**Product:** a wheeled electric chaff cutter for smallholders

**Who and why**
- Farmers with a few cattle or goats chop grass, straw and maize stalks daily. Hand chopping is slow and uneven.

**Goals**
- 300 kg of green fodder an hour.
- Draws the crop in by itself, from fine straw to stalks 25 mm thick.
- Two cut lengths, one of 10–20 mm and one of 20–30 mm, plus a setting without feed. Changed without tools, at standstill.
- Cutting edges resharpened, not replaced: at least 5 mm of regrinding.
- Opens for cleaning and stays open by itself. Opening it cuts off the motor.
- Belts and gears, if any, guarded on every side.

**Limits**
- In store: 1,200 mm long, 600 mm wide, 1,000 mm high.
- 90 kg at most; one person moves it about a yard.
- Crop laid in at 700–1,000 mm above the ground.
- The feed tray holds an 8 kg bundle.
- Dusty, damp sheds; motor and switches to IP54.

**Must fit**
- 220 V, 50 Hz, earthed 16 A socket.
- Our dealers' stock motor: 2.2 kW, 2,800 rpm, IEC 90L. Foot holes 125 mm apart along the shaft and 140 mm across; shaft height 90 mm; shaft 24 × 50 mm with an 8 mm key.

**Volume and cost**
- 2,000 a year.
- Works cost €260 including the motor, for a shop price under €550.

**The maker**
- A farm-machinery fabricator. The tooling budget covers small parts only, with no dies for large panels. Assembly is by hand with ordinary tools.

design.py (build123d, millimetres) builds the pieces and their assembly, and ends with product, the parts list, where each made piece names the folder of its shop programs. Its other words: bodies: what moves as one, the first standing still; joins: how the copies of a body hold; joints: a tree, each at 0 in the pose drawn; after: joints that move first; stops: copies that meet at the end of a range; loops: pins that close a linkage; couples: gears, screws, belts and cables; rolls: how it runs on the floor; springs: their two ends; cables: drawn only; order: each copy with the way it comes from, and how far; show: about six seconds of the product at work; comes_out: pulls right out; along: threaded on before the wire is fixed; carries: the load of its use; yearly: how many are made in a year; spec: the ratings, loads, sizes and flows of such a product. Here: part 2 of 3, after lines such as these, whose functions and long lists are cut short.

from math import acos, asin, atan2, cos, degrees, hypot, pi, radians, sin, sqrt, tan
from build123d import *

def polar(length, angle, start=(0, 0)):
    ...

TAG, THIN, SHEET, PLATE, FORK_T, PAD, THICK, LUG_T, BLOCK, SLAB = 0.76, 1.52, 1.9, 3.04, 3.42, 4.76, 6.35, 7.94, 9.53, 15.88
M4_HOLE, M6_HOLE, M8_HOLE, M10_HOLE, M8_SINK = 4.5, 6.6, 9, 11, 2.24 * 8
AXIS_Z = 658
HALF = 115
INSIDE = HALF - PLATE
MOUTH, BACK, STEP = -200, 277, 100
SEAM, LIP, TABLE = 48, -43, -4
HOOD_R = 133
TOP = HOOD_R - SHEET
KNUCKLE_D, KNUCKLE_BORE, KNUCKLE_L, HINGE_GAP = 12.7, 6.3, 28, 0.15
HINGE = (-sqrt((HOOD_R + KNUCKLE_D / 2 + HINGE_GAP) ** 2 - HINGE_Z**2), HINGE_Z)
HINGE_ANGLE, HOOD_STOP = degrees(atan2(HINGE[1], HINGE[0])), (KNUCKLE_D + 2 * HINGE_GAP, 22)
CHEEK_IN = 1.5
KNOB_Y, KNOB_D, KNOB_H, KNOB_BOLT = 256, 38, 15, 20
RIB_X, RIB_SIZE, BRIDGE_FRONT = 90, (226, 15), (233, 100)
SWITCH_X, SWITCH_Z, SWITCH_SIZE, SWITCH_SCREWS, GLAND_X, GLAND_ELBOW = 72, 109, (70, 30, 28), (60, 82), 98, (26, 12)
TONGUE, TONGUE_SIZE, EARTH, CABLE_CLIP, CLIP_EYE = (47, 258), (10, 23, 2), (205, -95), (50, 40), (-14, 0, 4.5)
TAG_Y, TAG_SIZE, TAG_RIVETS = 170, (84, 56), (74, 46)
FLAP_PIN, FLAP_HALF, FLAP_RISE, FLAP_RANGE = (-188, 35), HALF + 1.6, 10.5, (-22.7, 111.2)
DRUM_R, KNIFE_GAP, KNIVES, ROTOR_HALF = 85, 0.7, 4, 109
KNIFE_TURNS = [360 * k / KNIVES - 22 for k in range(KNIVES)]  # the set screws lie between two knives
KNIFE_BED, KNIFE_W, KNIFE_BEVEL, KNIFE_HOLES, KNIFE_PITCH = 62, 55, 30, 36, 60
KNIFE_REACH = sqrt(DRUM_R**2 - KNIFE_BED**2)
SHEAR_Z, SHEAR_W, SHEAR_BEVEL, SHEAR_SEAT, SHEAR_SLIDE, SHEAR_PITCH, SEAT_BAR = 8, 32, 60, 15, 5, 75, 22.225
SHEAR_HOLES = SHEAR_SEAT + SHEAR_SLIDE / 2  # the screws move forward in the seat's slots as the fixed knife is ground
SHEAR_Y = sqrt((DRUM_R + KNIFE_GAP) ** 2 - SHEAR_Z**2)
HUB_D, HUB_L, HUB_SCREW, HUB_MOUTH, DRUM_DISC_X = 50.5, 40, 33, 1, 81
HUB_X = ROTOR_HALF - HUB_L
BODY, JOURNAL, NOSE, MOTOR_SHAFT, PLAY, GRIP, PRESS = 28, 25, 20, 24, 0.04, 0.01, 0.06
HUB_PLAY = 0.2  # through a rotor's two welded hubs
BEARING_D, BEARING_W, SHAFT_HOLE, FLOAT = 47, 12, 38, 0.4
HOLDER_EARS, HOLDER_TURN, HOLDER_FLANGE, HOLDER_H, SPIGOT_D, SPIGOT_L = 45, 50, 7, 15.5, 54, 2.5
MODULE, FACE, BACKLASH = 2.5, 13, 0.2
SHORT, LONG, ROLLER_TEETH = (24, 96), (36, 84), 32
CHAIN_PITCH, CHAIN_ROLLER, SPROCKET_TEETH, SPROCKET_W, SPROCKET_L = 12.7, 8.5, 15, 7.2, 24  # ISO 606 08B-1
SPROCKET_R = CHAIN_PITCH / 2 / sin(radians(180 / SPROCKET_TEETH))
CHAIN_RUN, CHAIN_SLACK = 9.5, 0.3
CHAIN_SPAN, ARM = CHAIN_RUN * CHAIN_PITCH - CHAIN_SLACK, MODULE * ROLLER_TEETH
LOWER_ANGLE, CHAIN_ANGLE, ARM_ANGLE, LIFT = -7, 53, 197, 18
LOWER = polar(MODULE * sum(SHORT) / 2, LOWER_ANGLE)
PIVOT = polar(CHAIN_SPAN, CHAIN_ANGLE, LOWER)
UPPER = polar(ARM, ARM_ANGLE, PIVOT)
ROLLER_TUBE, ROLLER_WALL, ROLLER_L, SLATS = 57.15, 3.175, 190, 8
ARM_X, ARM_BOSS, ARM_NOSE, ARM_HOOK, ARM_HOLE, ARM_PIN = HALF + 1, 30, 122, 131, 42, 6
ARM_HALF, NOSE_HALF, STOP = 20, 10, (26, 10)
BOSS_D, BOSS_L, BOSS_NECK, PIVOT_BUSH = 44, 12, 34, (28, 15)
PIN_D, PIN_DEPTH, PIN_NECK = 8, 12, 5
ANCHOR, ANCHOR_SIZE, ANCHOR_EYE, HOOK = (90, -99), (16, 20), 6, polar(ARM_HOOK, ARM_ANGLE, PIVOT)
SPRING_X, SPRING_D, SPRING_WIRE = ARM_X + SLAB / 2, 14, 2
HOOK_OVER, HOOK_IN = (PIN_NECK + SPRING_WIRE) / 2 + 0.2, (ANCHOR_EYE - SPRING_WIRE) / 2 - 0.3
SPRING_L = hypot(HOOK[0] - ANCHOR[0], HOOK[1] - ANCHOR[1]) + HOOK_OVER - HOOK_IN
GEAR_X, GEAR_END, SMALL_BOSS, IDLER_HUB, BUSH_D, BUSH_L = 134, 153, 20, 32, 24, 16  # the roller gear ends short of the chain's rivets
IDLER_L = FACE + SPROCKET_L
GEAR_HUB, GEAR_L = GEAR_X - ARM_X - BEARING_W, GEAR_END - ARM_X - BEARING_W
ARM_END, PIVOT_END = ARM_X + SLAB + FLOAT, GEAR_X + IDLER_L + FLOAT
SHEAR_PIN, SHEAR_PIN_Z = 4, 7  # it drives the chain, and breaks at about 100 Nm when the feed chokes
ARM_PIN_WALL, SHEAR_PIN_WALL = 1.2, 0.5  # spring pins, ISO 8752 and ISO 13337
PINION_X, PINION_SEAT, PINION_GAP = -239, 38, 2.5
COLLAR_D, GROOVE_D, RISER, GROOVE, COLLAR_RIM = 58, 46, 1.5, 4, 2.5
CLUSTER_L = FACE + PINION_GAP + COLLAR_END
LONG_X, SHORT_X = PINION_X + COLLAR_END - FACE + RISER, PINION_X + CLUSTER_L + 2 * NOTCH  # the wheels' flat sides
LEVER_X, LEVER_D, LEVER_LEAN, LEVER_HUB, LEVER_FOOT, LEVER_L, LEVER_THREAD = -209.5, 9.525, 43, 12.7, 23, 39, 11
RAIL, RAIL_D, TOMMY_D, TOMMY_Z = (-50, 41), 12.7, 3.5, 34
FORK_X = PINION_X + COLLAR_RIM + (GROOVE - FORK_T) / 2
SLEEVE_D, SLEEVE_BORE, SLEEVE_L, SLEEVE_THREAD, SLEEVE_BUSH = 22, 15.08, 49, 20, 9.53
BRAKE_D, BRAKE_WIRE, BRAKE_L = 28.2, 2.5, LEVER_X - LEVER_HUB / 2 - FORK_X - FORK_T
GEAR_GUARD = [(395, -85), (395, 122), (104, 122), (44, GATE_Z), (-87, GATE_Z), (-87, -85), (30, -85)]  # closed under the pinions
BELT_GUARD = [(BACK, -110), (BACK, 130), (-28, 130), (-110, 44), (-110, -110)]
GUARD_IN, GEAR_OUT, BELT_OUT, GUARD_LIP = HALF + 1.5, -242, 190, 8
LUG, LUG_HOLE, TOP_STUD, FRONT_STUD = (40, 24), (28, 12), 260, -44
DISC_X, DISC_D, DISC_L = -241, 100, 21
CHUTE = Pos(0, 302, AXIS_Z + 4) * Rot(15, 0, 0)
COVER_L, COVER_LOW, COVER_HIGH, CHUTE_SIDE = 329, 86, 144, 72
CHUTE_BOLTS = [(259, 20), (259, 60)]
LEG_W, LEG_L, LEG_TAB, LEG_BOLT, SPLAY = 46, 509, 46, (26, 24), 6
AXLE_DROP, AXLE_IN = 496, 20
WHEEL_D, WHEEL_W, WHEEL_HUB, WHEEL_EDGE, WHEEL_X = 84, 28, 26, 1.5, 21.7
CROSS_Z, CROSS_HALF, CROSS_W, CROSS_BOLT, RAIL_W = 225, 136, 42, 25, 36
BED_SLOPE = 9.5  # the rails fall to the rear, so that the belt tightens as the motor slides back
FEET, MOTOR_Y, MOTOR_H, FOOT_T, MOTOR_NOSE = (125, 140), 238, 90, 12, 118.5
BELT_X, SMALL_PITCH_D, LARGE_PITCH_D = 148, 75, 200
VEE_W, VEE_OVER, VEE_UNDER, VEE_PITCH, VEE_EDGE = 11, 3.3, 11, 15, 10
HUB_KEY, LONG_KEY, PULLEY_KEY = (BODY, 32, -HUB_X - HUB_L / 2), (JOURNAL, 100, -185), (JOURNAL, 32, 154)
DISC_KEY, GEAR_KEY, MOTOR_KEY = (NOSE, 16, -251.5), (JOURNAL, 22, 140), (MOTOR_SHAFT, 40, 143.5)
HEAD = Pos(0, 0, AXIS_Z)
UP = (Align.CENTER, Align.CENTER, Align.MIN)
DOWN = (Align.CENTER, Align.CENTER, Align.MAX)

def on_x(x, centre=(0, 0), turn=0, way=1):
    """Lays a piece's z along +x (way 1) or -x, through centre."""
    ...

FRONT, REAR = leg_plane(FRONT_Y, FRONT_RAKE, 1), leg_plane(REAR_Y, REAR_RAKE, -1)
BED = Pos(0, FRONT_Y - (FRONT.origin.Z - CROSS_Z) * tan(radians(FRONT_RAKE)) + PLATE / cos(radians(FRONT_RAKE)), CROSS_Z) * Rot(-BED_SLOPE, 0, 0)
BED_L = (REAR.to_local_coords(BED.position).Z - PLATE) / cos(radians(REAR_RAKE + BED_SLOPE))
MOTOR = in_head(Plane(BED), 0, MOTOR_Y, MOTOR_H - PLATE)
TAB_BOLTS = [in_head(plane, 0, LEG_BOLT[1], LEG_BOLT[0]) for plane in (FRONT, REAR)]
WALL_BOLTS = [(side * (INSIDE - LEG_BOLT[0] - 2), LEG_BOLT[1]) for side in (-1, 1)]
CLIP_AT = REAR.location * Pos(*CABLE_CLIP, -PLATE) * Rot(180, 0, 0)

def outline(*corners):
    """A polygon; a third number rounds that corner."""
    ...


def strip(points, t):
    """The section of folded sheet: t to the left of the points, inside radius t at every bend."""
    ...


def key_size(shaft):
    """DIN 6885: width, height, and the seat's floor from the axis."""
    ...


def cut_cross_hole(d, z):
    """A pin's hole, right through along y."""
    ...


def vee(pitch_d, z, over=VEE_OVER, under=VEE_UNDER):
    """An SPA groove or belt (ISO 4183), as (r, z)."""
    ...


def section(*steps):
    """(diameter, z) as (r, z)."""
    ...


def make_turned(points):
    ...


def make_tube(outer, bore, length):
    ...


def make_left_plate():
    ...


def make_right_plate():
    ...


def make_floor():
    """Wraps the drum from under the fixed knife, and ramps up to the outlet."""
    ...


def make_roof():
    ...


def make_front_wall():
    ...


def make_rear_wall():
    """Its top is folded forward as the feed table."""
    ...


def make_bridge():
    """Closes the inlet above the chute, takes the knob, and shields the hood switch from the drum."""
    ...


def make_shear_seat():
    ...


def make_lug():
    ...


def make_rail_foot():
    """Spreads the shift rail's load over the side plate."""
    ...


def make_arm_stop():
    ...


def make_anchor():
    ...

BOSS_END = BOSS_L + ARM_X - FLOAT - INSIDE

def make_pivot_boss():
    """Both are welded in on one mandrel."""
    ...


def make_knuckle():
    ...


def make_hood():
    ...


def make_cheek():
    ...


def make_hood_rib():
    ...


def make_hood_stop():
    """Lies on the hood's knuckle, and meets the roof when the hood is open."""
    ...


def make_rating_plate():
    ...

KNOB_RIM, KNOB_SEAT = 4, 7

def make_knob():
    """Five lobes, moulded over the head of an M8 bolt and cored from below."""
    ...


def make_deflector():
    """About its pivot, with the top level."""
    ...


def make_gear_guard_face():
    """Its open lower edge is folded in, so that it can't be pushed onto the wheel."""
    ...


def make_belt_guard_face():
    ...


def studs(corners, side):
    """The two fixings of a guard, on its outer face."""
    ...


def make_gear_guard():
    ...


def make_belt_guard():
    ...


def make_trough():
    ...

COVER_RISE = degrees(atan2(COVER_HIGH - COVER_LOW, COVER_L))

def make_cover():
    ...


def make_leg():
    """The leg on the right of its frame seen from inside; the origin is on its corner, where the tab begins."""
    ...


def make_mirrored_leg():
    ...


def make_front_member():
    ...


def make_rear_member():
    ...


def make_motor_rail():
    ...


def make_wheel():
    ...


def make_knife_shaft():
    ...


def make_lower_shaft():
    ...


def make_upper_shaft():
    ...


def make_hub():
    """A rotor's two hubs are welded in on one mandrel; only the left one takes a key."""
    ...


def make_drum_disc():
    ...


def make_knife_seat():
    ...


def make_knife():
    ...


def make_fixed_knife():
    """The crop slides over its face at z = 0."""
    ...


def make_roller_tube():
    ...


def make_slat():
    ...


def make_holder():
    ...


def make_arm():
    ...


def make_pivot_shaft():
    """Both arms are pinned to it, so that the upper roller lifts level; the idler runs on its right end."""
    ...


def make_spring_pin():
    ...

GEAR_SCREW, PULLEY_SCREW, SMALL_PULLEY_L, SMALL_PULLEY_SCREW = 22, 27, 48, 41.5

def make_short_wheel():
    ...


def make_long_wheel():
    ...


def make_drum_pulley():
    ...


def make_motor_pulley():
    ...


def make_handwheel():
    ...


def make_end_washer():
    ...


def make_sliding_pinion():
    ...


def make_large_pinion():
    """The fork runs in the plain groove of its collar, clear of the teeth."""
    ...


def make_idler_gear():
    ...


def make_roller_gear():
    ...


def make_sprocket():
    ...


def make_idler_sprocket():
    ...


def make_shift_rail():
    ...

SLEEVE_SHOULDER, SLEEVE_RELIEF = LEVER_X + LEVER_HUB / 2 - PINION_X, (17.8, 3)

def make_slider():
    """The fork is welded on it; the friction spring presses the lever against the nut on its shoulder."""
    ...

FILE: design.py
def make_fork():
    reach, jaw, half = hypot(*RAIL), GROOVE_D / 2 + 0.3, 34
    with BuildPart() as p:
        with BuildSketch():
            add(outline((-17, -16, 13), (reach - 22, -half, 20), (reach + 8, -half, 3), (reach + 8, half, 3), (reach - 22, half, 20), (-17, 16, 13)))
            Circle(SLEEVE_D / 2 + 0.05, mode=Mode.SUBTRACT)
            with Locations((reach + 10, 0)):
                SlotCenterToCenter(20, 2 * jaw, mode=Mode.SUBTRACT)
        extrude(amount=FORK_T)
    return p.part


def make_lever_blank():
    with BuildPart() as p:
        with BuildSketch():
            Circle(15)
            Rectangle(LEVER_FOOT, 14, align=(Align.MIN, Align.CENTER))
        extrude(amount=LEVER_HUB)
    return p.part

def make_lever_hub():
    with BuildPart() as p:
        add(make_lever_blank())
        Hole(SLEEVE_D / 2)
        with Locations(Pos(LEVER_FOOT, 0, LEVER_HUB / 2) * Rot(0, 90, 0)):
            Hole(4, LEVER_FOOT)
    return p.part


def make_lever():
    """It is unscrewed with a pin through its cross hole before the guard comes off."""
    end = [(LEVER_D / 2, 0), (3.2, 0), (3.2, 2), (4, 2), (4, LEVER_THREAD - 0.8), (3.2, LEVER_THREAD), (0, LEVER_THREAD)]
    with BuildPart() as p:
        add(make_turned([*[(r, -z) for r, z in end[::-1]], *[(r, LEVER_L + z) for r, z in end]]))
        cut_cross_hole(TOMMY_D, TOMMY_Z)
    return p.part


def make_roller_spring():
    """The coil is drawn as a tube and its open, crossed hooks as rings, to the middle of their wire."""
    mean = SPRING_D - SPRING_WIRE
    with BuildPart() as p:
        with Locations((0, 0, mean - SPRING_WIRE)):
            add(make_tube(SPRING_D, mean - SPRING_WIRE, SPRING_L - 2 * (mean - SPRING_WIRE)))
        with Locations(Pos(0, 0, mean / 2), Pos(0, 0, SPRING_L - mean / 2) * Rot(0, 0, 90)):
            Torus(mean / 2, SPRING_WIRE / 2, rotation=(90, 0, 0))
        Cylinder(SPRING_D, SPRING_L, align=UP, mode=Mode.INTERSECT)
    return p.part


def make_lever_spring():
    return make_tube(BRAKE_D, BRAKE_D - 2 * BRAKE_WIRE, BRAKE_L)


# ---------------------------------------------------------------- bought parts
HEX = {6: (10, 4, 5.2, 7), 8: (13, 5.3, 6.8, 9.2), 10: (16, 6.4, 8.4, 11.4), 20: (30, 0, 10, 0)}  # flats, head, nut, locknut


def make_hexagon(flats, height):
    with BuildPart() as p:
        with BuildSketch():
            RegularPolygon(flats / 2, 6, major_radius=False)
        extrude(amount=height)
    return p.part


def make_hex_bolt(d, length):
    with BuildPart() as p:
        add(make_hexagon(*HEX[d][:2]))
        Cylinder(d / 2, length, align=DOWN)
    return p.part


def make_socket(body, flats, top, depth):
    with BuildPart() as p:
        add(body)
        add(make_hexagon(flats, depth).moved(Pos(0, 0, top - depth)), mode=Mode.SUBTRACT)
    return p.part


def make_button_screw(d, length):
    r, h = 0.875 * d, 0.55 * d
    return make_socket(make_turned([(0, -length), (d / 2, -length), (d / 2, 0), (r, 0), (r, 0.4 * h), (0.4 * d, h), (0, h)]), d / 2 + 1, h, h / 2)


def make_countersunk_screw(length):
    return make_socket(make_turned(section((0, -length), (8, -length), (8, 4 - M8_SINK / 2), (M8_SINK, 0), (0, 0))), 5, 0, 3)


def make_set_screw():
    return make_socket(make_turned([(0, -10), (3.4, -10), (4, -9.4), (4, 0), (0, 0)]), 4, 0, 4)


def make_nut(d, lock=False):
    flats, _, height, tall = HEX[d]
    with BuildPart() as p:
        add(make_hexagon(flats, height))
        if lock:
            Cylinder(flats / 2 - 0.4, tall, align=UP)
        Hole(d / 2)
    return p.part


def make_stud(length):
    return make_turned([(0, 0), (4, 0), (4, length - 0.6), (3.4, length), (0, length)])


def make_pin(d, wall, length):
    """A slotted spring pin as it sits in a hole of diameter d; free, it is 0.4 larger."""
    bore, tip, outer = d - 2 * wall, d - wall, d + 0.04
    with BuildPart() as p:
        add(make_turned(section((bore, 0), (tip, 0), (outer, wall), (outer, length - wall), (tip, length), (bore, length))))
        Box(d, wall / 2, length, align=(Align.MIN, Align.CENTER, Align.MIN), mode=Mode.SUBTRACT)
    return p.part


HINGE_L = 2 * KNUCKLE_L + 0.5


def make_hinge_pin():
    groove = HINGE_L + 0.2
    return make_turned([(0, -2), (5, -2), (5, 0), (3, 0), (3, groove), (2, groove), (2, groove + 0.75), (3, groove + 0.75), (3, 60), (0, 60)])


def make_clip():
    with BuildPart() as p:
        add(make_tube(9, 4, 0.7))
        Box(5, 3.4, 0.7, align=(Align.MIN, Align.CENTER, Align.MIN), mode=Mode.SUBTRACT)
    return p.part


def make_rivet():
    grip = TAG + SHEET
    return make_turned([(0, 1.8), (1.6, 1.3), (2.6, 0), (1.5, 0), (1.5, -grip), (2.6, -grip), (1.6, -grip - 1.3), (0, -grip - 1.8)])


def make_bearing_rings():
    """The balls are drawn as one ring, which runs in the outer race."""
    balls, race = (Torus(18, r).moved(Pos(0, 0, BEARING_W / 2)) for r in (3.2, 3.25))
    return make_tube(32, JOURNAL, BEARING_W) + balls, make_tube(BEARING_D, 32.1, BEARING_W) - race


def make_key(shaft, length):
    width, height, _ = key_size(shaft)
    with BuildPart() as p:
        with BuildSketch(Plane.YZ):
            SlotOverall(length, width, rotation=90)
        extrude(amount=height)
    return p.part


def make_ball():
    with BuildPart() as p:
        with Locations((0, 0, 14)):
            Sphere(16)
        split(bisect_by=Plane.XY)
        Cylinder(4, LEVER_THREAD + 3, align=UP, mode=Mode.SUBTRACT)
    return p.part


def make_belt():
    """About the drum pulley, with the motor on +x."""
    span = hypot(*MOTOR)
    leave = degrees(acos((LARGE_PITCH_D - SMALL_PITCH_D) / 2 / span))
    with BuildPart() as p:
        with BuildLine() as path:
            large = CenterArc((0, 0), LARGE_PITCH_D / 2, leave, 360 - 2 * leave)
            small = CenterArc((span, 0), SMALL_PITCH_D / 2, -leave, 2 * leave)
            Line(large @ 1, small @ 0)
            Line(small @ 1, large @ 0)
        with BuildSketch(Plane.XZ.rotated((0, 0, leave))):
            add(outline(*vee(LARGE_PITCH_D, 0, 2.5, 7.5)))
        sweep(path=path.wire())
    return p.part


def make_chain():
    """About the roller's sprocket, with the idler on +x; the link plates are drawn as two bands."""
    step = 360 / SPROCKET_TEETH
    ends = [polar(SPROCKET_R, turn + k * step, (x, 0)) for x, turn in ((0, 180), (CHAIN_SPAN, 0)) for k in range(-3, 4)]
    runs = [((k + 0.25) * CHAIN_SPAN / CHAIN_RUN, side * SPROCKET_R) for k in range(10) for side in (-1, 1)]
    with BuildPart() as p:
        with BuildSketch(Plane.XY.offset(3.9)):
            with Locations((CHAIN_SPAN / 2, 0)):
                SlotCenterToCenter(CHAIN_SPAN, 2 * SPROCKET_R + 11.8)
                SlotCenterToCenter(CHAIN_SPAN, 2 * SPROCKET_R - 11.8, mode=Mode.SUBTRACT)
        extrude(amount=3.3)
        mirror(about=Plane.XY)
        with Locations(*ends, *runs):
            Cylinder(CHAIN_ROLLER / 2, 7.8)
    return p.part


def make_motor():
    """Its z is the shaft, its y points up."""
    with BuildPart() as p:
        add(make_turned([(0, -190), (87, -190, 22), (87, -85), (72, -85), (72, 88), (80, 88), (80, 104, 6), (40, 110), (36, MOTOR_NOSE), (0, MOTOR_NOSE)]))
        with Locations((0, 0, -85)), PolarLocations(78, 19, -45, 270, endpoint=True):
            Box(16, 3, 173, align=UP)
        with BuildSketch():
            add(outline((50, -MOTOR_H), (86, -MOTOR_H), (86, FOOT_T - MOTOR_H), (56, FOOT_T - MOTOR_H), (50, -50), (36, -60)))
            mirror(about=Plane.YZ)
        extrude(amount=FEET[0] / 2 + 15, both=True)
        with Locations(Plane.XZ.offset(MOTOR_H)), GridLocations(FEET[1], FEET[0], 2, 2):
            Hole(5, FOOT_T)
        with Locations((0, 0, MOTOR_NOSE)):
            Hole(JOURNAL / 2 + 0.05, 40)
        with BuildSketch():  # the pad under the box
            add(outline((-38, 60), (38, 60), (38, 88), (-38, 88)))
        extrude(amount=70, both=True)
        grille = [place.position for place in GridLocations(10, 10, 13, 13).local_locations if place.position.length < 59]
        add([Solid.make_box(7, 7, 6, Plane((hole.X - 3.5, hole.Y - 3.5, -190))) for hole in grille], mode=Mode.SUBTRACT)
    return p.part


def make_motor_shaft():
    shaft, length, middle = MOTOR_KEY
    r = (shaft - PLAY) / 2
    with BuildPart() as p:
        add(make_turned([(0, MOTOR_NOSE - 39.9), (JOURNAL / 2, MOTOR_NOSE - 39.9), (JOURNAL / 2, MOTOR_NOSE), (r, MOTOR_NOSE), (r, MOTOR_NOSE + 50), (0, MOTOR_NOSE + 50)]))
        add(make_key(shaft, length).moved(Pos(key_size(shaft)[2], 0, middle)), mode=Mode.SUBTRACT)
    return p.part


LEAD_GLANDS = 3, 20


def make_motor_box():
    """Terminals, switch and overload trip; at the back, the glands of cord, hood switch and earth lead."""
    with BuildPart() as p:
        with Locations((0, 88, -20)):
            Box(96, 52, 110, align=(Align.CENTER, Align.MIN, Align.CENTER))
        fillet(p.edges(), 6)
        with Locations((48, 112, -20)):
            Cylinder(10, 16, rotation=(0, 90, 0), align=UP)
        with Locations(*[(48, 112, z) for z in LEAD_GLANDS]):
            Cylinder(7, 14, rotation=(0, 90, 0), align=UP)
        with Locations((48, 112, -52)):
            Box(10, 26, 18)
    return p.part


def make_capacitor():
    with BuildPart() as p:
        with Locations((*polar(86 + 26, 135), 10)):
            Cylinder(26, 110)
        fillet(p.edges().filter_by(GeomType.CIRCLE), 8)
    return p.part


def make_hood_switch():
    """Its back, at z = 0, lies on the bridge; the hood's tongue forces its contacts open as it leaves the slot on +y."""
    with BuildPart() as p:
        Box(*SWITCH_SIZE, align=UP)
        fillet(p.edges().filter_by(Axis.Z), 2)
        with Locations((TONGUE[0] - SWITCH_X, SWITCH_SIZE[1] / 2, BACK - PLATE - TONGUE[1] + 1)):
            Box(TONGUE_SIZE[2] + 1.5, 36, TONGUE_SIZE[0] + 6, mode=Mode.SUBTRACT)
        with Locations(*[Pos(x - SWITCH_X, 0) * Rot(180, 0, 0) for x in SWITCH_SCREWS]):
            Hole(2, 10)
        with Locations(Pos(GLAND_X - SWITCH_X, 0) * Rot(180, 0, 0)):
            Hole(6, 10)
    return p.part


def make_tongue():
    width, length, t = TONGUE_SIZE
    with BuildPart() as p:
        with BuildSketch(Plane.XZ):
            add(strip([(13, 0), (-t / 2, 0), (-t / 2, -length)], t))
        extrude(amount=width / 2, both=True)
        with Locations((0, 0, 5 - length)):
            Box(t, width / 2, 5, mode=Mode.SUBTRACT)
    return p.part

def make_gland():
    reach, height = GLAND_ELBOW
    with BuildPart() as p:
        add(make_turned([(0, -10), (6, -10), (6, 0), (7, 0), (7, height + 7.5, 3), (0, height + 7.5)]))
        add(make_hexagon(15, 3.5))
        add(make_turned([(0, 0), (6, 0), (6, 10), (8.3, 10), (8.3, reach - 6), (6, reach), (3, reach), (3, 10), (0, 10)]).moved(Pos(0, 0, height) * Rot(0, 90, 0)))
    return p.part


def make_cable_clip():
    with BuildPart() as p:
        with Locations((CLIP_EYE[0], 0)):
            Box(21, 12, 1.6, align=(Align.MIN, Align.CENTER, Align.MIN))
        with Locations(CLIP_EYE):
            Cylinder(4.3, 12, rotation=(90, 0, 0))
            Cylinder(3, 12, rotation=(90, 0, 0), mode=Mode.SUBTRACT)
        Hole(3.2)
    return p.part


def make_earth_tag():
    with BuildPart() as p:
        add(make_tube(12, 6.4, 0.8))
        with Locations((0, -5)):
            Box(4.5, 13, 0.8, align=(Align.CENTER, Align.MAX, Align.MIN))
        with Locations((0, -10, 2.5)):
            Cylinder(2.4, 8, rotation=(90, 0, 0), align=UP)
    return p.part


def make_plug():
    with BuildPart() as p:
        Box(36, 45, 24, align=UP)
        fillet(p.edges(), 5)
        with Locations((0, 22.5, 12)), GridLocations(19, 0, 2, 1):
            Cylinder(2.4, 19, rotation=(-90, 0, 0), align=UP)
    return p.part


# ---------------------------------------------------------------- the machine
SIDES = (-1, 1)

DRUM_AT, LOWER_AT = on_x(0, turn=LOWER_ANGLE), on_x(0, LOWER, CHAIN_ANGLE + 180)
UPPER_AT, MOTOR_AT = on_x(0, UPPER, ARM_ANGLE - 180 + 180 / ROLLER_TEETH), on_x(0, MOTOR, -BED_SLOPE)
LEGS = [plane.location * Pos(side * INSIDE, 0) * Rot(0, 0, side * SPLAY) for side in SIDES for plane in (FRONT, REAR)]
AXLES = [leg * Pos(0, -AXLE_DROP, AXLE_IN) * Rot(0, side * 90, 0) for leg, side in zip(LEGS, (-1, -1, 1, 1))]
FLIP = Rot(180, 0, 0)
PLUG = (190, 720, 0)
SWITCH_WALL = HEAD * Pos(0, BACK, SWITCH_Z) * Rot(-90, 0, 0)  # the bridge's rear face


def out(side, x):
    """At x from the middle of a shaft, facing outward."""
    return Pos(0, 0, side * x) * Rot(0 if side > 0 else 180, 0, 0)


def set_screw_at(hub, shaft, z, play=PLAY):
    return hub * Pos(0, (shaft - play) / 2 + 10, z) * Rot(-90, 0, 0)


def key_at(shaft_at, key):
    return shaft_at * Pos(key_size(key[0])[2], 0, key[2])


if __name__ == "__main__":
    rotors = (DRUM_AT, LOWER_AT, UPPER_AT)
    hubs = [rotor * out(side, HUB_X) for rotor in rotors for side in SIDES]
    knives = [DRUM_AT * Rot(0, 0, turn) * Plane((KNIFE_REACH, KNIFE_BED, 0), x_dir=(0, 0, -1), z_dir=(0, 1, 0)).location for turn in KNIFE_TURNS]
    knife_holes = [knife * Pos(k * KNIFE_PITCH, KNIFE_HOLES) for knife in knives for k in (-1, 0, 1)]
    holders = [on_x(side * HALF, centre, HOLDER_TURN, side) for centre in ((0, 0), LOWER) for side in SIDES]
    arms = [on_x(side * ARM_X, PIVOT, ARM_ANGLE, side) for side in SIDES]
    bearings = [*holders, *[arm * Pos(ARM, 0) for arm in arms]]
    bosses = [on_x(side * (INSIDE - BOSS_L), PIVOT, 0, side) for side in SIDES]
    flank = degrees(atan2(NOSE_HALF - ARM_HALF, ARM_NOSE - ARM))
    stops = [place for x in (-HALF - BLOCK, HALF) for place in (
        on_x(x, PIVOT, ARM_ANGLE) * Pos(ARM_NOSE, NOSE_HALF) * Rot(0, 0, flank + 90) * Pos(STOP[0] / 2, STOP[1] / 2 + 2),
        on_x(x, PIVOT, ARM_ANGLE - LIFT) * Pos(ARM, -ARM_BOSS - STOP[1] / 2))]
    holder_holes = [place * Pos(end * HOLDER_EARS, 0) for place in holders for end in SIDES]
    tab_holes, chute_holes, flap_holes = ([on_x(side * HALF, hole, 0, side) for side in SIDES for hole in holes] for holes in (TAB_BOLTS, CHUTE_BOLTS, [FLAP_PIN]))
    wall_holes = [plane.location * Pos(bolt) for plane in (FRONT, REAR) for bolt in WALL_BOLTS]
    rail_holes = [BED * Pos(side * FEET[0] / 2, y) for side in SIDES for y in (CROSS_BOLT, BED_L - CROSS_BOLT)]
    foot_holes = [BED * Pos(side * FEET[0] / 2, MOTOR_Y + end * FEET[1] / 2, -PLATE) for side in SIDES for end in SIDES]
    guard_holes = [HEAD * stud for stud in (*studs(GEAR_GUARD, -1), *studs(BELT_GUARD, 1))]
    lugs = [hole * Pos(0, 0, -THIN) * turn * Pos(-LUG_HOLE[0], -LUG_HOLE[1]) for hole, turn in
            zip(guard_holes, (Rot(0, 0, 90), Rot(0, 0, 180), Pos(0, 0, -LUG_T) * Rot(0, 0, 90) * FLIP, Rot(0, 0, 0)))]
    hinges = [on_x(side * (HALF - 2), HINGE, 90, -side) for side in SIDES]
    short_wheel, long_wheel = LOWER_AT * out(-1, -SHORT_X), LOWER_AT * Pos(0, 0, LONG_X)
    pinion = DRUM_AT * out(-1, -PINION_X - CLUSTER_L)
    sprocket, drum_pulley = LOWER_AT * Pos(0, 0, GEAR_X + FACE), DRUM_AT * Pos(0, 0, BELT_X - VEE_EDGE)
    motor_pulley = MOTOR_AT * Pos(0, 0, BELT_X - VEE_EDGE - VEE_PITCH)
    set_screws = [*[set_screw_at(hub, BODY, HUB_SCREW, HUB_PLAY) for hub in hubs], set_screw_at(short_wheel, JOURNAL, GEAR_SCREW), set_screw_at(long_wheel, JOURNAL, GEAR_SCREW),
                  set_screw_at(drum_pulley, JOURNAL, PULLEY_SCREW), set_screw_at(motor_pulley, MOTOR_SHAFT, SMALL_PULLEY_SCREW)]
    shaft_ends = [DRUM_AT * out(-1, DISC_L - DISC_X), UPPER_AT * out(1, GEAR_END), on_x(PIVOT_END, PIVOT)]
    slider, lever_hub = on_x(PINION_X, RAIL), on_x(LEVER_X - LEVER_HUB / 2, RAIL, 90 - LEVER_LEAN)
    lever = lever_hub * Pos(LEVER_FOOT, 0, LEVER_HUB / 2) * Rot(0, 90, 0)
    spring_turn = degrees(atan2(HOOK[1] - ANCHOR[1], HOOK[0] - ANCHOR[0]))
    anchors = [on_x(side * HALF, ANCHOR, spring_turn, side) * Plane((0, -PLATE / 2, 0), x_dir=(0, 0, 1), z_dir=(0, 1, 0)).location for side in SIDES]
    earth = on_x(HALF, EARTH)
    shear = HEAD * Pos(0, SHEAR_Y, SHEAR_Z)
    tag = HEAD * Pos(0, TAG_Y, HOOD_R)
    knob = HEAD * Pos(0, KNOB_Y, HOOD_R)

    leg, mirrored_leg, wheel, rail, lug, knuckle, cheek = make_leg(), make_mirrored_leg(), make_wheel(), make_motor_rail(), make_lug(), make_knuckle(), make_cheek()
    hub, disc, seat, knife, tube, slat = make_hub(), make_drum_disc(), make_knife_seat(), make_knife(), make_roller_tube(), make_slat()
    holder, arm, spring, end_washer = make_holder(), make_arm(), make_roller_spring(), make_end_washer()
    inner_ring, outer_ring = make_bearing_rings()
    bolt_12, bolt_16, bolt_20, bolt_25, bolt_30, axle = *(make_hex_bolt(8, length) for length in (12, 16, 20, 25, 30)), make_hex_bolt(10, 55)
    button_16, shear_screw, flap_screw, set_screw = make_button_screw(8, 16), make_countersunk_screw(40), make_button_screw(6, 16), make_set_screw()
    locknut, axle_nut, axle_locknut, flap_nut = make_nut(8, True), make_nut(10), make_nut(10, True), make_nut(6, True)
    washer, flap_washer, wave_washer, bush = make_tube(16, 8.4, 1.6), make_tube(12, 6.4, 1.6), make_tube(12, 6.4, 0.5), make_tube(BUSH_D + 0.04, NOSE, BUSH_L)
    pivot_bush, slider_bush = make_tube(PIVOT_BUSH[0] + 0.04, JOURNAL, PIVOT_BUSH[1]), make_tube(SLEEVE_BORE + 0.04, RAIL_D + 0.05, SLEEVE_BUSH)
    arm_stop, anchor, spring_pin, hinge_pin, clip, rivet = make_arm_stop(), make_anchor(), make_spring_pin(), make_hinge_pin(), make_clip(), make_rivet()
    clinch_stud, switch_screw, rib, hood_stop, boss = make_stud(22), make_button_screw(4, 10), make_hood_rib(), make_hood_stop(), make_pivot_boss()
    key, long_key, arm_pin = make_key(*HUB_KEY[:2]), make_key(*LONG_KEY[:2]), make_pin(ARM_PIN, ARM_PIN_WALL, 2 * ARM_HALF)

    assembly = Compound(children=[
        on_x(-HALF) * make_left_plate(),  # Left plate-1
        on_x(INSIDE) * make_right_plate(),  # Right plate-1
        HEAD * make_floor(),  # Floor-1
        HEAD * Pos(0, MOUTH, SEAM - PLATE) * make_roof(),  # Roof-1
        FRONT.location * Pos(0, 0, -PLATE) * make_front_wall(),  # Front wall-1
        HEAD * make_rear_wall(),  # Rear wall-1
        HEAD * make_bridge(),  # Bridge-1
        HEAD * Pos(0, KNOB_Y, TOP - PLATE) * FLIP * make_nut(8),  # Weld nut-1
        shear * Pos(0, SHEAR_SEAT, -THICK) * make_shear_seat(),  # Shear seat-1
        *[place * lug for place in lugs],  # Lug
        *[hinge * Pos(0, 0, z) * knuckle for z in (0, HINGE_L - KNUCKLE_L) for hinge in hinges],  # Knuckle
        *[place * arm_stop for place in stops],  # Arm stop
        *[place * anchor for place in anchors],  # Anchor
        *[place * boss for place in bosses],  # Pivot boss
        *[place * Pos(0, 0, (BOSS_END - PIVOT_BUSH[1]) / 2) * pivot_bush for place in bosses],  # Pivot bush
        *[place * Pos(ARM_NOSE - PIN_DEPTH, 0, SLAB / 2) * Rot(0, 90, 0) * spring_pin for place in arms],  # Spring pin
        slider * make_shift_rail(),  # Shift rail-1
        on_x(-HALF - PAD) * make_rail_foot(),  # Rail foot-1
        shear * Rot(0, 180, 0) * make_fixed_knife(),  # Fixed knife-1
        *[shear * Pos(k * SHEAR_PITCH, SHEAR_HOLES) * shear_screw for k in (-1, 0, 1)],  # Shear screw
        *[shear * Pos(k * SHEAR_PITCH, SHEAR_HOLES, -THICK - SEAT_BAR) * FLIP * washer for k in (-1, 0, 1)],  # Shear washer
        *[shear * Pos(k * SHEAR_PITCH, SHEAR_HOLES, -THICK - SEAT_BAR - 1.6) * FLIP * locknut for k in (-1, 0, 1)],  # Shear nut
        DRUM_AT * make_knife_shaft(),  # Knife shaft-1
        LOWER_AT * make_lower_shaft(),  # Lower shaft-1
        UPPER_AT * make_upper_shaft(),  # Upper shaft-1
        *[place * hub for place in hubs],  # Hub
        *[DRUM_AT * Rot(0, 0, KNIFE_TURNS[0]) * out(side, DRUM_DISC_X) * disc for side in SIDES],  # Drum disc
        *[place * Pos(0, KNIFE_HOLES) * seat for place in knives],  # Knife seat
        *[place * knife for place in knives],  # Knife
        *[hole * Pos(0, 0, THICK) * washer for hole in knife_holes],  # Knife washer
        *[hole * Pos(0, 0, THICK + 1.6) * bolt_25 for hole in knife_holes],  # Knife bolt
        *[hole * Pos(0, 0, -THICK) * FLIP * locknut for hole in knife_holes],  # Knife nut
        *[rotor * Pos(0, 0, -ROLLER_L / 2) * tube for rotor in rotors[1:]],  # Roller tube
        *[rotor * Rot(0, 0, 360 * (k + 0.5) / SLATS) * Pos((ROLLER_TUBE + THICK) / 2, 0) * slat for rotor in rotors[1:] for k in range(SLATS)],  # Slat
        *[key_at(rotor, HUB_KEY) * key for rotor in rotors],  # Key
        key_at(DRUM_AT, PULLEY_KEY) * key,  # Key-4
        key_at(MOTOR_AT, MOTOR_KEY) * make_key(*MOTOR_KEY[:2]),  # Motor key-1
        *[key_at(rotor, LONG_KEY) * long_key for rotor in rotors[:2]],  # Long key
        key_at(DRUM_AT, DISC_KEY) * make_key(*DISC_KEY[:2]),  # Handwheel key-1
        key_at(UPPER_AT, GEAR_KEY) * make_key(*GEAR_KEY[:2]),  # Gear key-1
        *[place * set_screw for place in set_screws],  # Set screw
        *[place * holder for place in holders],  # Bearing holder
        *[place * outer_ring for place in bearings],  # Bearing outer
        *[place * inner_ring for place in bearings],  # Bearing inner
        *[hole * Pos(0, 0, -PLATE) * clinch_stud for hole in holder_holes],  # Holder stud
        *[hole * Pos(0, 0, HOLDER_FLANGE) * locknut for hole in holder_holes],  # Holder nut
        *[place * arm for place in arms],  # Arm
        *[on_x(side * SPRING_X, ANCHOR, spring_turn) * Rot(0, 90, 0) * Pos(0, 0, HOOK_IN) * Rot(0, 0, 90) * spring for side in SIDES],  # Roller spring
        on_x(0, PIVOT, ARM_ANGLE) * make_pivot_shaft(),  # Pivot shaft-1
        *[place * Pos(0, ARM_HALF, SLAB / 2) * Rot(90, 0, 0) * arm_pin for place in arms],  # Arm pin
        on_x(GEAR_X, PIVOT, ARM_ANGLE) * make_idler_gear(),  # Idler gear-1
        *[on_x(x, PIVOT) * bush for x in (ARM_END, GEAR_X + IDLER_L - BUSH_L)],  # Bush
        on_x(GEAR_X + FACE, PIVOT, CHAIN_ANGLE) * make_idler_sprocket(),  # Idler sprocket-1
        sprocket * make_sprocket(),  # Sprocket-1
        sprocket * Pos(0, SMALL_BOSS, SHEAR_PIN_Z) * Rot(90, 0, 0) * make_pin(SHEAR_PIN, SHEAR_PIN_WALL, 2 * SMALL_BOSS),  # Shear pin-1
        on_x(GEAR_X + IDLER_L - SPROCKET_W / 2, LOWER, CHAIN_ANGLE) * make_chain(),  # Chain-1
        UPPER_AT * Pos(0, 0, GEAR_X - GEAR_HUB) * make_roller_gear(),  # Roller gear-1
        short_wheel * make_short_wheel(),  # Short wheel-1
        long_wheel * make_long_wheel(),  # Long wheel-1
        pinion * make_sliding_pinion(),  # Sliding pinion-1
        pinion * Pos(0, 0, FACE + PINION_GAP) * make_large_pinion(),  # Large pinion-1
        slider * make_slider(),  # Slider-1
        *[slider * Pos(0, 0, z) * slider_bush for z in (0, SLEEVE_L - SLEEVE_BUSH)],  # Slider bush
        on_x(FORK_X, RAIL, degrees(atan2(-RAIL[1], -RAIL[0]))) * make_fork(),  # Fork-1
        slider * Pos(0, 0, SLEEVE_SHOULDER) * make_nut(SLEEVE_THREAD),  # Fork nut-1
        lever_hub * Pos(0, 0, -BRAKE_L) * make_lever_spring(),  # Lever spring-1
        lever_hub * make_lever_hub(),  # Lever hub-1
        lever * make_lever(),  # Lever-1
        lever * Pos(0, 0, LEVER_L) * make_ball(),  # Ball-1
        DRUM_AT * out(-1, -DISC_X) * make_handwheel(),  # Handwheel-1
        *[place * end_washer for place in shaft_ends],  # End washer
        *[place * Pos(0, 0, PLATE) * bolt_16 for place in shaft_ends],  # End bolt
        drum_pulley * make_drum_pulley(),  # Drum pulley-1
        motor_pulley * make_motor_pulley(),  # Motor pulley-1
        on_x(BELT_X, turn=degrees(atan2(MOTOR[1], MOTOR[0]))) * make_belt(),  # Belt-1
        MOTOR_AT * make_motor(),  # Motor-1
        MOTOR_AT * make_motor_shaft(),  # Motor shaft-1

        MOTOR_AT * make_motor_box(),  # Motor box-1
        MOTOR_AT * make_capacitor(),  # Motor capacitor-1
        Pos(PLUG) * make_plug(),  # Plug-1
        SWITCH_WALL * Pos(SWITCH_X, 0, -PLATE) * FLIP * make_hood_switch(),  # Hood switch-1
        HEAD * Pos(*TONGUE, TOP) * make_tongue(),  # Switch tongue-1
        *[SWITCH_WALL * Pos(x, 0) * switch_screw for x in SWITCH_SCREWS],  # Switch screw
        SWITCH_WALL * Pos(GLAND_X, 0) * make_gland(),  # Gland-1
        CLIP_AT * make_cable_clip(),  # Cable clip-1
        CLIP_AT * Pos(0, 0, 1.6) * flap_screw,  # Clip screw-1
        CLIP_AT * Pos(0, 0, -PLATE) * FLIP * flap_nut,  # Clip nut-1
        earth * Pos(0, 0, -PLATE) * FLIP * flap_screw,  # Earth screw-1
        earth * make_earth_tag(),  # Earth tag-1
        earth * Pos(0, 0, 0.8) * flap_nut,  # Earth nut-1
        *[hole * Pos(0, 0, -PLATE) * FLIP * bolt_30 for hole in foot_holes],  # Motor bolt
        *[hole * Pos(0, 0, FOOT_T) * washer for hole in foot_holes],  # Motor washer
        *[hole * Pos(0, 0, FOOT_T + 1.6) * locknut for hole in foot_holes],  # Motor nut
        *[place * mirrored_leg for place in LEGS[:2]],  # Mirrored leg
        *[place * leg for place in LEGS[2:]],  # Leg
        BED * make_front_member(),  # Front member-1
        BED * Pos(0, BED_L) * Rot(0, 0, 180) * make_rear_member(),  # Rear member-1
        *[BED * Pos(side * FEET[0] / 2, BED_L / 2, -PLATE) * rail for side in SIDES],  # Motor rail

        *[hole * Pos(0, 0, -2 * PLATE) * FLIP * bolt_20 for hole in rail_holes],  # Stand bolt
        *[hole * Pos(0, 0, -2 * PLATE) * FLIP * bolt_20 for hole in tab_holes],  # Stand bolt
        *[hole * Pos(0, 0, -PLATE - 1.6) * FLIP * bolt_20 for hole in wall_holes],  # Stand bolt
        *[hole * washer for hole in (*rail_holes, *tab_holes)],  # Stand washer
        *[hole * Pos(0, 0, -PLATE - 1.6) * washer for hole in wall_holes],  # Stand washer
        *[hole * Pos(0, 0, 1.6) * locknut for hole in (*rail_holes, *tab_holes)],  # Stand nut
        *[hole * Pos(0, 0, PLATE) * locknut for hole in wall_holes],  # Stand nut
        *[place * Pos(0, 0, -PLATE) * FLIP * axle for place in AXLES],  # Axle bolt
        *[place * axle_nut for place in AXLES],  # Axle nut
        *[place * Pos(0, 0, WHEEL_X) * wheel for place in AXLES],  # Wheel
        *[place * Pos(0, 0, WHEEL_X + WHEEL_HUB / 2 + 0.3) * axle_locknut for place in AXLES],  # Wheel nut
        CHUTE * make_trough(),  # Trough-1
        CHUTE * Pos(0, 2, COVER_LOW + 0.1) * Rot(COVER_RISE, 0, 0) * make_cover(),  # Cover-1
        *[hole * Pos(0, 0, -PLATE - THIN) * FLIP * button_16 for hole in chute_holes],  # Chute screw
        *[hole * locknut for hole in chute_holes],  # Chute nut
        HEAD * make_gear_guard(),  # Gear guard-1
        on_x(GEAR_OUT) * make_gear_guard_face(),  # Gear guard face-1
        HEAD * make_belt_guard(),  # Belt guard-1
        on_x(BELT_OUT - THIN) * make_belt_guard_face(),  # Belt guard face-1
        guard_holes[1] * Pos(0, 0, -THIN - LUG_T) * FLIP * bolt_25,  # Guard stud-1
        *[hole * washer for hole in guard_holes],  # Guard washer
        guard_holes[1] * Pos(0, 0, 1.6) * locknut,  # Guard nut-1
        *[guard_holes[k] * Pos(0, 0, 1.6) * bolt_12 for k in (0, 2, 3)],  # Guard bolt
        HEAD * make_hood(),  # Hood-1
        *[on_x(x) * cheek for x in (CHEEK_IN - HALF, HALF - CHEEK_IN - SHEET)],  # Cheek
        *[on_x(side * (HALF - 2 - HINGE_L + KNUCKLE_L / 2), HINGE, HINGE_ANGLE) * Rot(90, 0, 0) * Pos(0, 0, KNUCKLE_D / 2) * hood_stop for side in SIDES],  # Hood stop
        *[on_x(side * RIB_X - PLATE / 2, (0, TOP)) * rib for side in SIDES],  # Hood rib
        tag * make_rating_plate(),  # Rating plate-1
        *[tag * Pos(a * TAG_RIVETS[0] / 2, b * TAG_RIVETS[1] / 2, TAG) * rivet for a in SIDES for b in SIDES],  # Rivet
        *[place * hinge_pin for place in hinges],  # Hinge pin
        *[place * Pos(0, 0, HINGE_L + 0.22) * Rot(0, 0, 180) * clip for place in hinges],  # Hinge clip
        knob * make_knob(),  # Knob-1
        knob * Pos(0, 0, KNOB_SEAT) * bolt_20,  # Knob bolt-1
        HEAD * Pos(0, *FLAP_PIN) * Rot(-FLAP_RISE, 0, 0) * make_deflector(),  # Deflector-1
        *[hole * Pos(0, 0, -PLATE) * FLIP * flap_screw for hole in flap_holes],  # Deflector screw
        *[hole * flap_washer for hole in flap_holes],  # Friction washer
        *[hole * Pos(0, 0, 1.6 + THIN) * wave_washer for hole in flap_holes],  # Wave washer
        *[hole * Pos(0, 0, 2.1 + THIN) * flap_nut for hole in flap_holes],  # Deflector nut
    ])


# ---------------------------------------------------------------- product
GREEN, RED, BRIGHT, IRON, ZINC = "#12a040 paint", "#c81e28 paint", "steel", "black paint", "zinc steel"
MILD, SOFT, C45, CAST, FREE = "mild steel S235", "steel DC01", "steel C45", "cast iron", "free-cutting steel 11SMnPb30"
MADE = [
    (MILD, GREEN, "Left plate, Right plate, Floor, Roof, Front wall, Rear wall, Bridge, Shear seat, Lug, Knuckle, Pivot boss, Rail foot, Arm stop, Anchor, "
                  "Hood, Cheek, Hood rib, Hood stop, Leg, Mirrored leg, Front member, Rear member, Motor rail"),
    (SOFT, RED, "Trough, Cover, Deflector, Gear guard, Gear guard face, Belt guard, Belt guard face"),
    (MILD, IRON, "Hub, Drum disc, Knife seat, Roller tube, Slat"),
    (MILD, ZINC, "Arm, Slider, Fork, Lever hub, End washer"),
    ("stainless steel 304", BRIGHT, "Shift rail"),
    ("tool steel O1", "blackened steel", "Knife, Fixed knife"),
    ("alloy steel 42CrMo4", "blackened steel", "Sliding pinion, Large pinion, Idler gear, Roller gear, Lever"),
    (C45, "blackened steel", "Sprocket, Idler sprocket"),
    (C45, BRIGHT, "Knife shaft, Lower shaft, Upper shaft, Pivot shaft"),
    (FREE, "blackened steel", "Spring pin"),
    (CAST, IRON, "Bearing holder, Short wheel, Long wheel, Drum pulley, Motor pulley, Handwheel"),
    ("spring steel", ZINC, "Roller spring, Lever spring"),
    ("aluminium 5052-H32", "black paint", "Rating plate"),
    ("PP", "white plastic", "Wheel"),
    ("PP", "#d8261e plastic", "Knob"),
]
# Set screws, end bolts, guard stud, axle nuts and fork nut are set with medium thread-locker
STANDARD = {
    "ISO4017 M8x12": "Guard bolt", "ISO4017 M8x16": "End bolt", "ISO4017 M8x20": "Stand bolt, Knob bolt", "ISO4017 M8x25": "Knife bolt, Guard stud",
    "ISO4017 M8x30": "Motor bolt", "ISO4017 M10x55": "Axle bolt", "ISO7380 M4x10": "Switch screw",
    "ISO7380 M6x16": "Deflector screw, Earth screw, Clip screw", "ISO7380 M8x16": "Chute screw", "ISO10642 M8x40": "Shear screw", "STUD M8x22": "Holder stud",
    "ISO4026 M8x10": "Set screw", "ISO4032 M10": "Axle nut",
    "ISO7040 M6": "Deflector nut, Earth nut, Clip nut", "ISO7040 M8": "Knife nut, Shear nut, Holder nut, Chute nut, Stand nut, Motor nut, Guard nut", "ISO7040 M10": "Wheel nut",
    "ISO7089 M8": "Knife washer, Shear washer, Stand washer, Motor washer, Guard washer", "NYLON M6": "Friction washer", "DIN137 M6": "Wave washer",
    "DIN6799 4": "Hinge clip", "RIVET 3x2.66": "Rivet",
}
MOTOR_NAME = "single-phase motor IEC 90L 220 V 2.2 kW 2800 rpm IP54, with capacitors, no-volt release switch with guard loop, overload trip and earthed cord"


def bought(name, finish=ZINC, material=MILD, **more):
    return {"bought": name, "finish": finish, "material": material, **more}


def thread(d, start, end, male=False, pitch=1.25):
    return {"male": male, "d": d, "pitch": pitch, "from": start, "to": end}


PIECES = {name: {"folder": name.lower().replace(" ", "_"), "material": material, "finish": finish} for material, finish, names in MADE for name in names.split(", ")}
PIECES |= {name: {"bought": size} for size, names in STANDARD.items() for name in names.split(", ")}
PIECES |= {
    "Weld nut": bought("unplated hexagon nut M8", GREEN, threads=[thread(8, [0, 0, 0], [0, 0, 6.8])]),
    "Fork nut": bought("thin nut ISO 8675 M20 x 1.5", threads=[thread(SLEEVE_THREAD, [0, 0, 0], [0, 0, 10], pitch=1.5)]),
    "Gland": bought("elbow cable gland M12 x 1.5 IP68", "black plastic", "PA6", threads=[thread(12, [0, 0, 0], [0, 0, -10], True, 1.5)]),
    "Cable clip": bought("rubber-lined P-clip for 6 mm cable"), "Earth tag": bought("crimp ring terminal M6 1.5 mm2", "tin", "copper"),
    "Hood switch": bought("tongue-operated safety switch, direct opening, 250 V 10 A IP67", "black plastic", "PBT-GF30", grams=90,
                          threads=[thread(d, [x - SWITCH_X, 0, 0], [x - SWITCH_X, 0, 10], pitch=pitch) for d, pitch, xs in ((4, 0.7, SWITCH_SCREWS), (12, 1.5, [GLAND_X])) for x in xs]),
    "Switch tongue": bought("angled weld-on tongue for the safety switch", BRIGHT, "stainless steel 304"),
    **dict.fromkeys(("Bearing outer", "Bearing inner"), bought("sealed ball bearing 6005-2RS C3", BRIGHT, "bearing steel 100Cr6")),
    "Hinge pin": bought("clevis pin with groove 6 x 60"),
    "Arm pin": bought("slotted spring pin ISO 8752 6 x 40", "blackened steel", "spring steel"),
    "Shear pin": bought("light slotted spring pin ISO 13337 4 x 40", "blackened steel", "spring steel"),
    **{name: bought(f"parallel key DIN 6885 A {size}", BRIGHT, C45) for name, size in
       (("Key", "8 x 7 x 32"), ("Long key", "8 x 7 x 100"), ("Motor key", "8 x 7 x 40"), ("Handwheel key", "6 x 6 x 16"), ("Gear key", "8 x 7 x 22"))},
    "Bush": bought("sintered bronze bush 20 x 24 x 16", "bronze", "sintered bronze"),
    "Pivot bush": bought("PTFE-lined bronze bush 25 x 28 x 15", "bronze", "phosphor bronze"),
    "Slider bush": bought("PTFE-lined bronze bush 1/2 x 19/32 x 3/8 inch", "bronze", "phosphor bronze"),
    "Ball": bought("ball knob DIN 319 32 M8", "#d8263a plastic", "bakelite", threads=[thread(8, [0, 0, 0], [0, 0, LEVER_THREAD + 3])]),
    "Belt": bought("cogged V-belt XPA 1232", "black rubber", "rubber"),
    "Chain": bought("roller chain ISO 606 08B-1, 34 links", "blackened steel", C45, grams=300),
    "Motor": bought(MOTOR_NAME, "#3d7350 paint", "aluminium A380", grams=19000), "Motor shaft": bought(MOTOR_NAME, BRIGHT, C45),
    "Motor box": bought(MOTOR_NAME, "black plastic", "ABS V0", grams=400), "Motor capacitor": bought(MOTOR_NAME, "#3c5590 plastic", "ABS V0", grams=300),
    "Plug": bought("earthed mains plug 16 A", "black plastic", "PVC"),
}
PIECES["Lug"]["threads"] = [thread(8, [*LUG_HOLE, 0], [*LUG_HOLE, -LUG_T])]
PIECES["Slider"]["threads"] = [thread(SLEEVE_THREAD, [0, 0, SLEEVE_L], [0, 0, SLEEVE_SHOULDER + SLEEVE_RELIEF[1]], True, 1.5)]
PIECES["Lever"]["threads"] = [thread(8, [0, 0, -LEVER_THREAD], [0, 0, -2], True), thread(8, [0, 0, LEVER_L + 2], [0, 0, LEVER_L + LEVER_THREAD], True)]
PIECES["Lever hub"]["threads"] = [thread(8, [LEVER_FOOT, 0, LEVER_HUB / 2], [SLEEVE_D / 2, 0, LEVER_HUB / 2])]


def n(piece, first, last=None):
    """The names of copies first to last."""
    return [f"{piece}-{k}" for k in range(first, (last or first) + 1)]


def ones(names):
    return [f"{name}-1" for name in names.split(", ")]


def point(x, centre=(0, 0)):
    return [x, centre[0], AXIS_Z + centre[1]]


def along(place, *direction):
    """A direction of a placed piece; its z if none is given."""
    return list(((place * Pos(direction or (0, 0, 1))).position - place.position).normalized())


def put(copies, way=None, travel=60, **more):
    return {"put": [copies] if isinstance(copies, str) else copies, **({"from": list(way), "travel": travel} if way else {}), **more}


def each(piece, first, ways, travel=60):
    return [put(f"{piece}-{first + k}", way, travel) for k, way in enumerate(ways)]


def pair(piece, first=1, count=1, outside=True):
    """Copies on the left, then as many on the right."""
    return [put(n(piece, first + k * count, first + (k + 1) * count - 1), way) for k, way in enumerate((LEFT, RIGHT) if outside else (RIGHT, LEFT))]


def group(name, *steps):
    return {"group": name, "steps": list(steps)}


def joined(kind, copies, *to):
    return [[copy, other, kind] for copy in copies for other in to]


def hinge(name, centre, on="frame", x=0, **more):
    return {"name": name, "type": "hinge", "on": on, "moves": name, "at": point(x, centre), "axis": RIGHT, **more}


def cable(d, finish, *through):
    return {"d": d, "finish": finish, "through": [["frame", *station] for station in through]}


def box_gland(end, x):
    return list((MOTOR_AT * Pos(end, 112, x)).position)


def roller(k, name, rotor):
    slats = [along(rotor * Rot(0, 0, 360 * (i + 0.5) / SLATS), 1, 0, 0) for i in range(SLATS)]
    return group(name, put(f"Roller tube-{k}"), *pair("Hub", 2 * k + 1), *each("Slat", SLATS * (k - 1) + 1, slats),
                 *each("Set screw", 2 * k + 1, SCREW_WAYS[2 * k:2 * k + 2]))


def shaft(name, rotor, key):
    return group(name, put(f"{name}-1"), put(f"Key-{key}", along(rotor, 1, 0, 0)))


def bearing(k):
    return [f"Bearing outer-{k}", f"Bearing inner-{k}"]


def bearing_holders(first):
    """Both bearings are pressed on one shaft, and their holders slide over them."""
    return [step for k, way in ((first, LEFT), (first + 1, RIGHT))
            for step in (put(bearing(k), way, 160), put(f"Bearing holder-{k}", way, 160), put(n("Holder nut", 2 * k - 1, 2 * k), way))]


LEFT, RIGHT, FORE, AFT, ABOVE, BELOW = [-1, 0, 0], [1, 0, 0], [0, -1, 0], [0, 1, 0], [0, 0, 1], [0, 0, -1]
CROSS_PLATES = ones("Floor, Roof, Front wall, Rear wall, Bridge, Shear seat")
KNIFE_WAYS = [along(DRUM_AT * Rot(0, 0, turn), 0, 1, 0) for turn in KNIFE_TURNS]
AXLE_WAYS, LEVER_WAY = [along(axle) for axle in AXLES], along(on_x(0, RAIL, 90 - LEVER_LEAN), 1, 0, 0)
ARM_UP = [0, *polar(1, ARM_ANGLE - 90)]
SCREW_WAYS = [along(rotor, 0, side, 0) for rotor, side in ((DRUM_AT, -1), (DRUM_AT, 1), (LOWER_AT, -1), (LOWER_AT, 1), (UPPER_AT, -1), (UPPER_AT, 1),
                                                           (LOWER_AT, -1), (LOWER_AT, 1), (DRUM_AT, 1), (MOTOR_AT, 1))]
BED_UP, BED_DOWN = along(BED), along(BED, 0, 0, -1)
HOLDER_STUDS = [n("Holder stud", k, k + 1) + n("Holder stud", k + 4, k + 5) for k in (1, 3)]
KNOB_TURNS = 11

product = {
    "name": "Electric drum chaff cutter",
    "yearly": 2000,
    "pieces": PIECES,
    "bodies": {
        "frame": ones("Left plate"),
        "motor": [*ones("Motor shaft, Motor pulley, Motor key"), "Set screw-10"],
        "drum": [*ones("Knife shaft, Drum pulley, Handwheel, Handwheel key, Key, Long key, End washer, End bolt"), *n("Hub", 1, 2), *n("Drum disc", 1, 2),
                 *n("Knife seat", 1, KNIVES), *n("Knife", 1, KNIVES), *[copy for name in ("Knife washer", "Knife bolt", "Knife nut") for copy in n(name, 1, 3 * KNIVES)],
                 "Key-4", *n("Set screw", 1, 2), "Set screw-9", *n("Bearing inner", 1, 2)],
        "pinions": ones("Sliding pinion, Large pinion"),
        "lower roller": [*ones("Lower shaft, Roller tube, Short wheel, Long wheel, Sprocket, Shear pin"), "Long key-2", *n("Hub", 3, 4), *n("Slat", 1, SLATS),
                         "Key-2", *n("Set screw", 3, 4), *n("Set screw", 7, 8), *n("Bearing inner", 3, 4)],
        "idler": [*ones("Idler gear, Idler sprocket"), *n("Bush", 1, 2)],
        "arms": ["Pivot shaft-1", *n("Arm", 1, 2), *n("Arm pin", 1, 2), *n("Spring pin", 1, 2), *n("Bearing outer", 5, 6), "End washer-3", "End bolt-3"],
        "upper roller": [*ones("Upper shaft, Roller gear, Gear key"), "Roller tube-2", "End washer-2", "End bolt-2", *n("Hub", 5, 6), *n("Slat", SLATS + 1, 2 * SLATS),
                         "Key-3", *n("Set screw", 5, 6), *n("Bearing inner", 5, 6)],
        "shift": [*ones("Slider, Fork, Fork nut, Lever spring"), *n("Slider bush", 1, 2)],
        "lever": ones("Lever hub, Lever, Ball"),
        "hood": [*ones("Hood, Rating plate, Switch tongue"), *n("Cheek", 1, 2), *n("Hood rib", 1, 2), *n("Hood stop", 1, 2), *n("Knuckle", 3, 4), *n("Rivet", 1, 4)],
        "knob": ones("Knob, Knob bolt"),
        "deflector": ones("Deflector"),
        **{f"wheel {k}": n("Wheel", k) for k in range(1, 5)},
    },
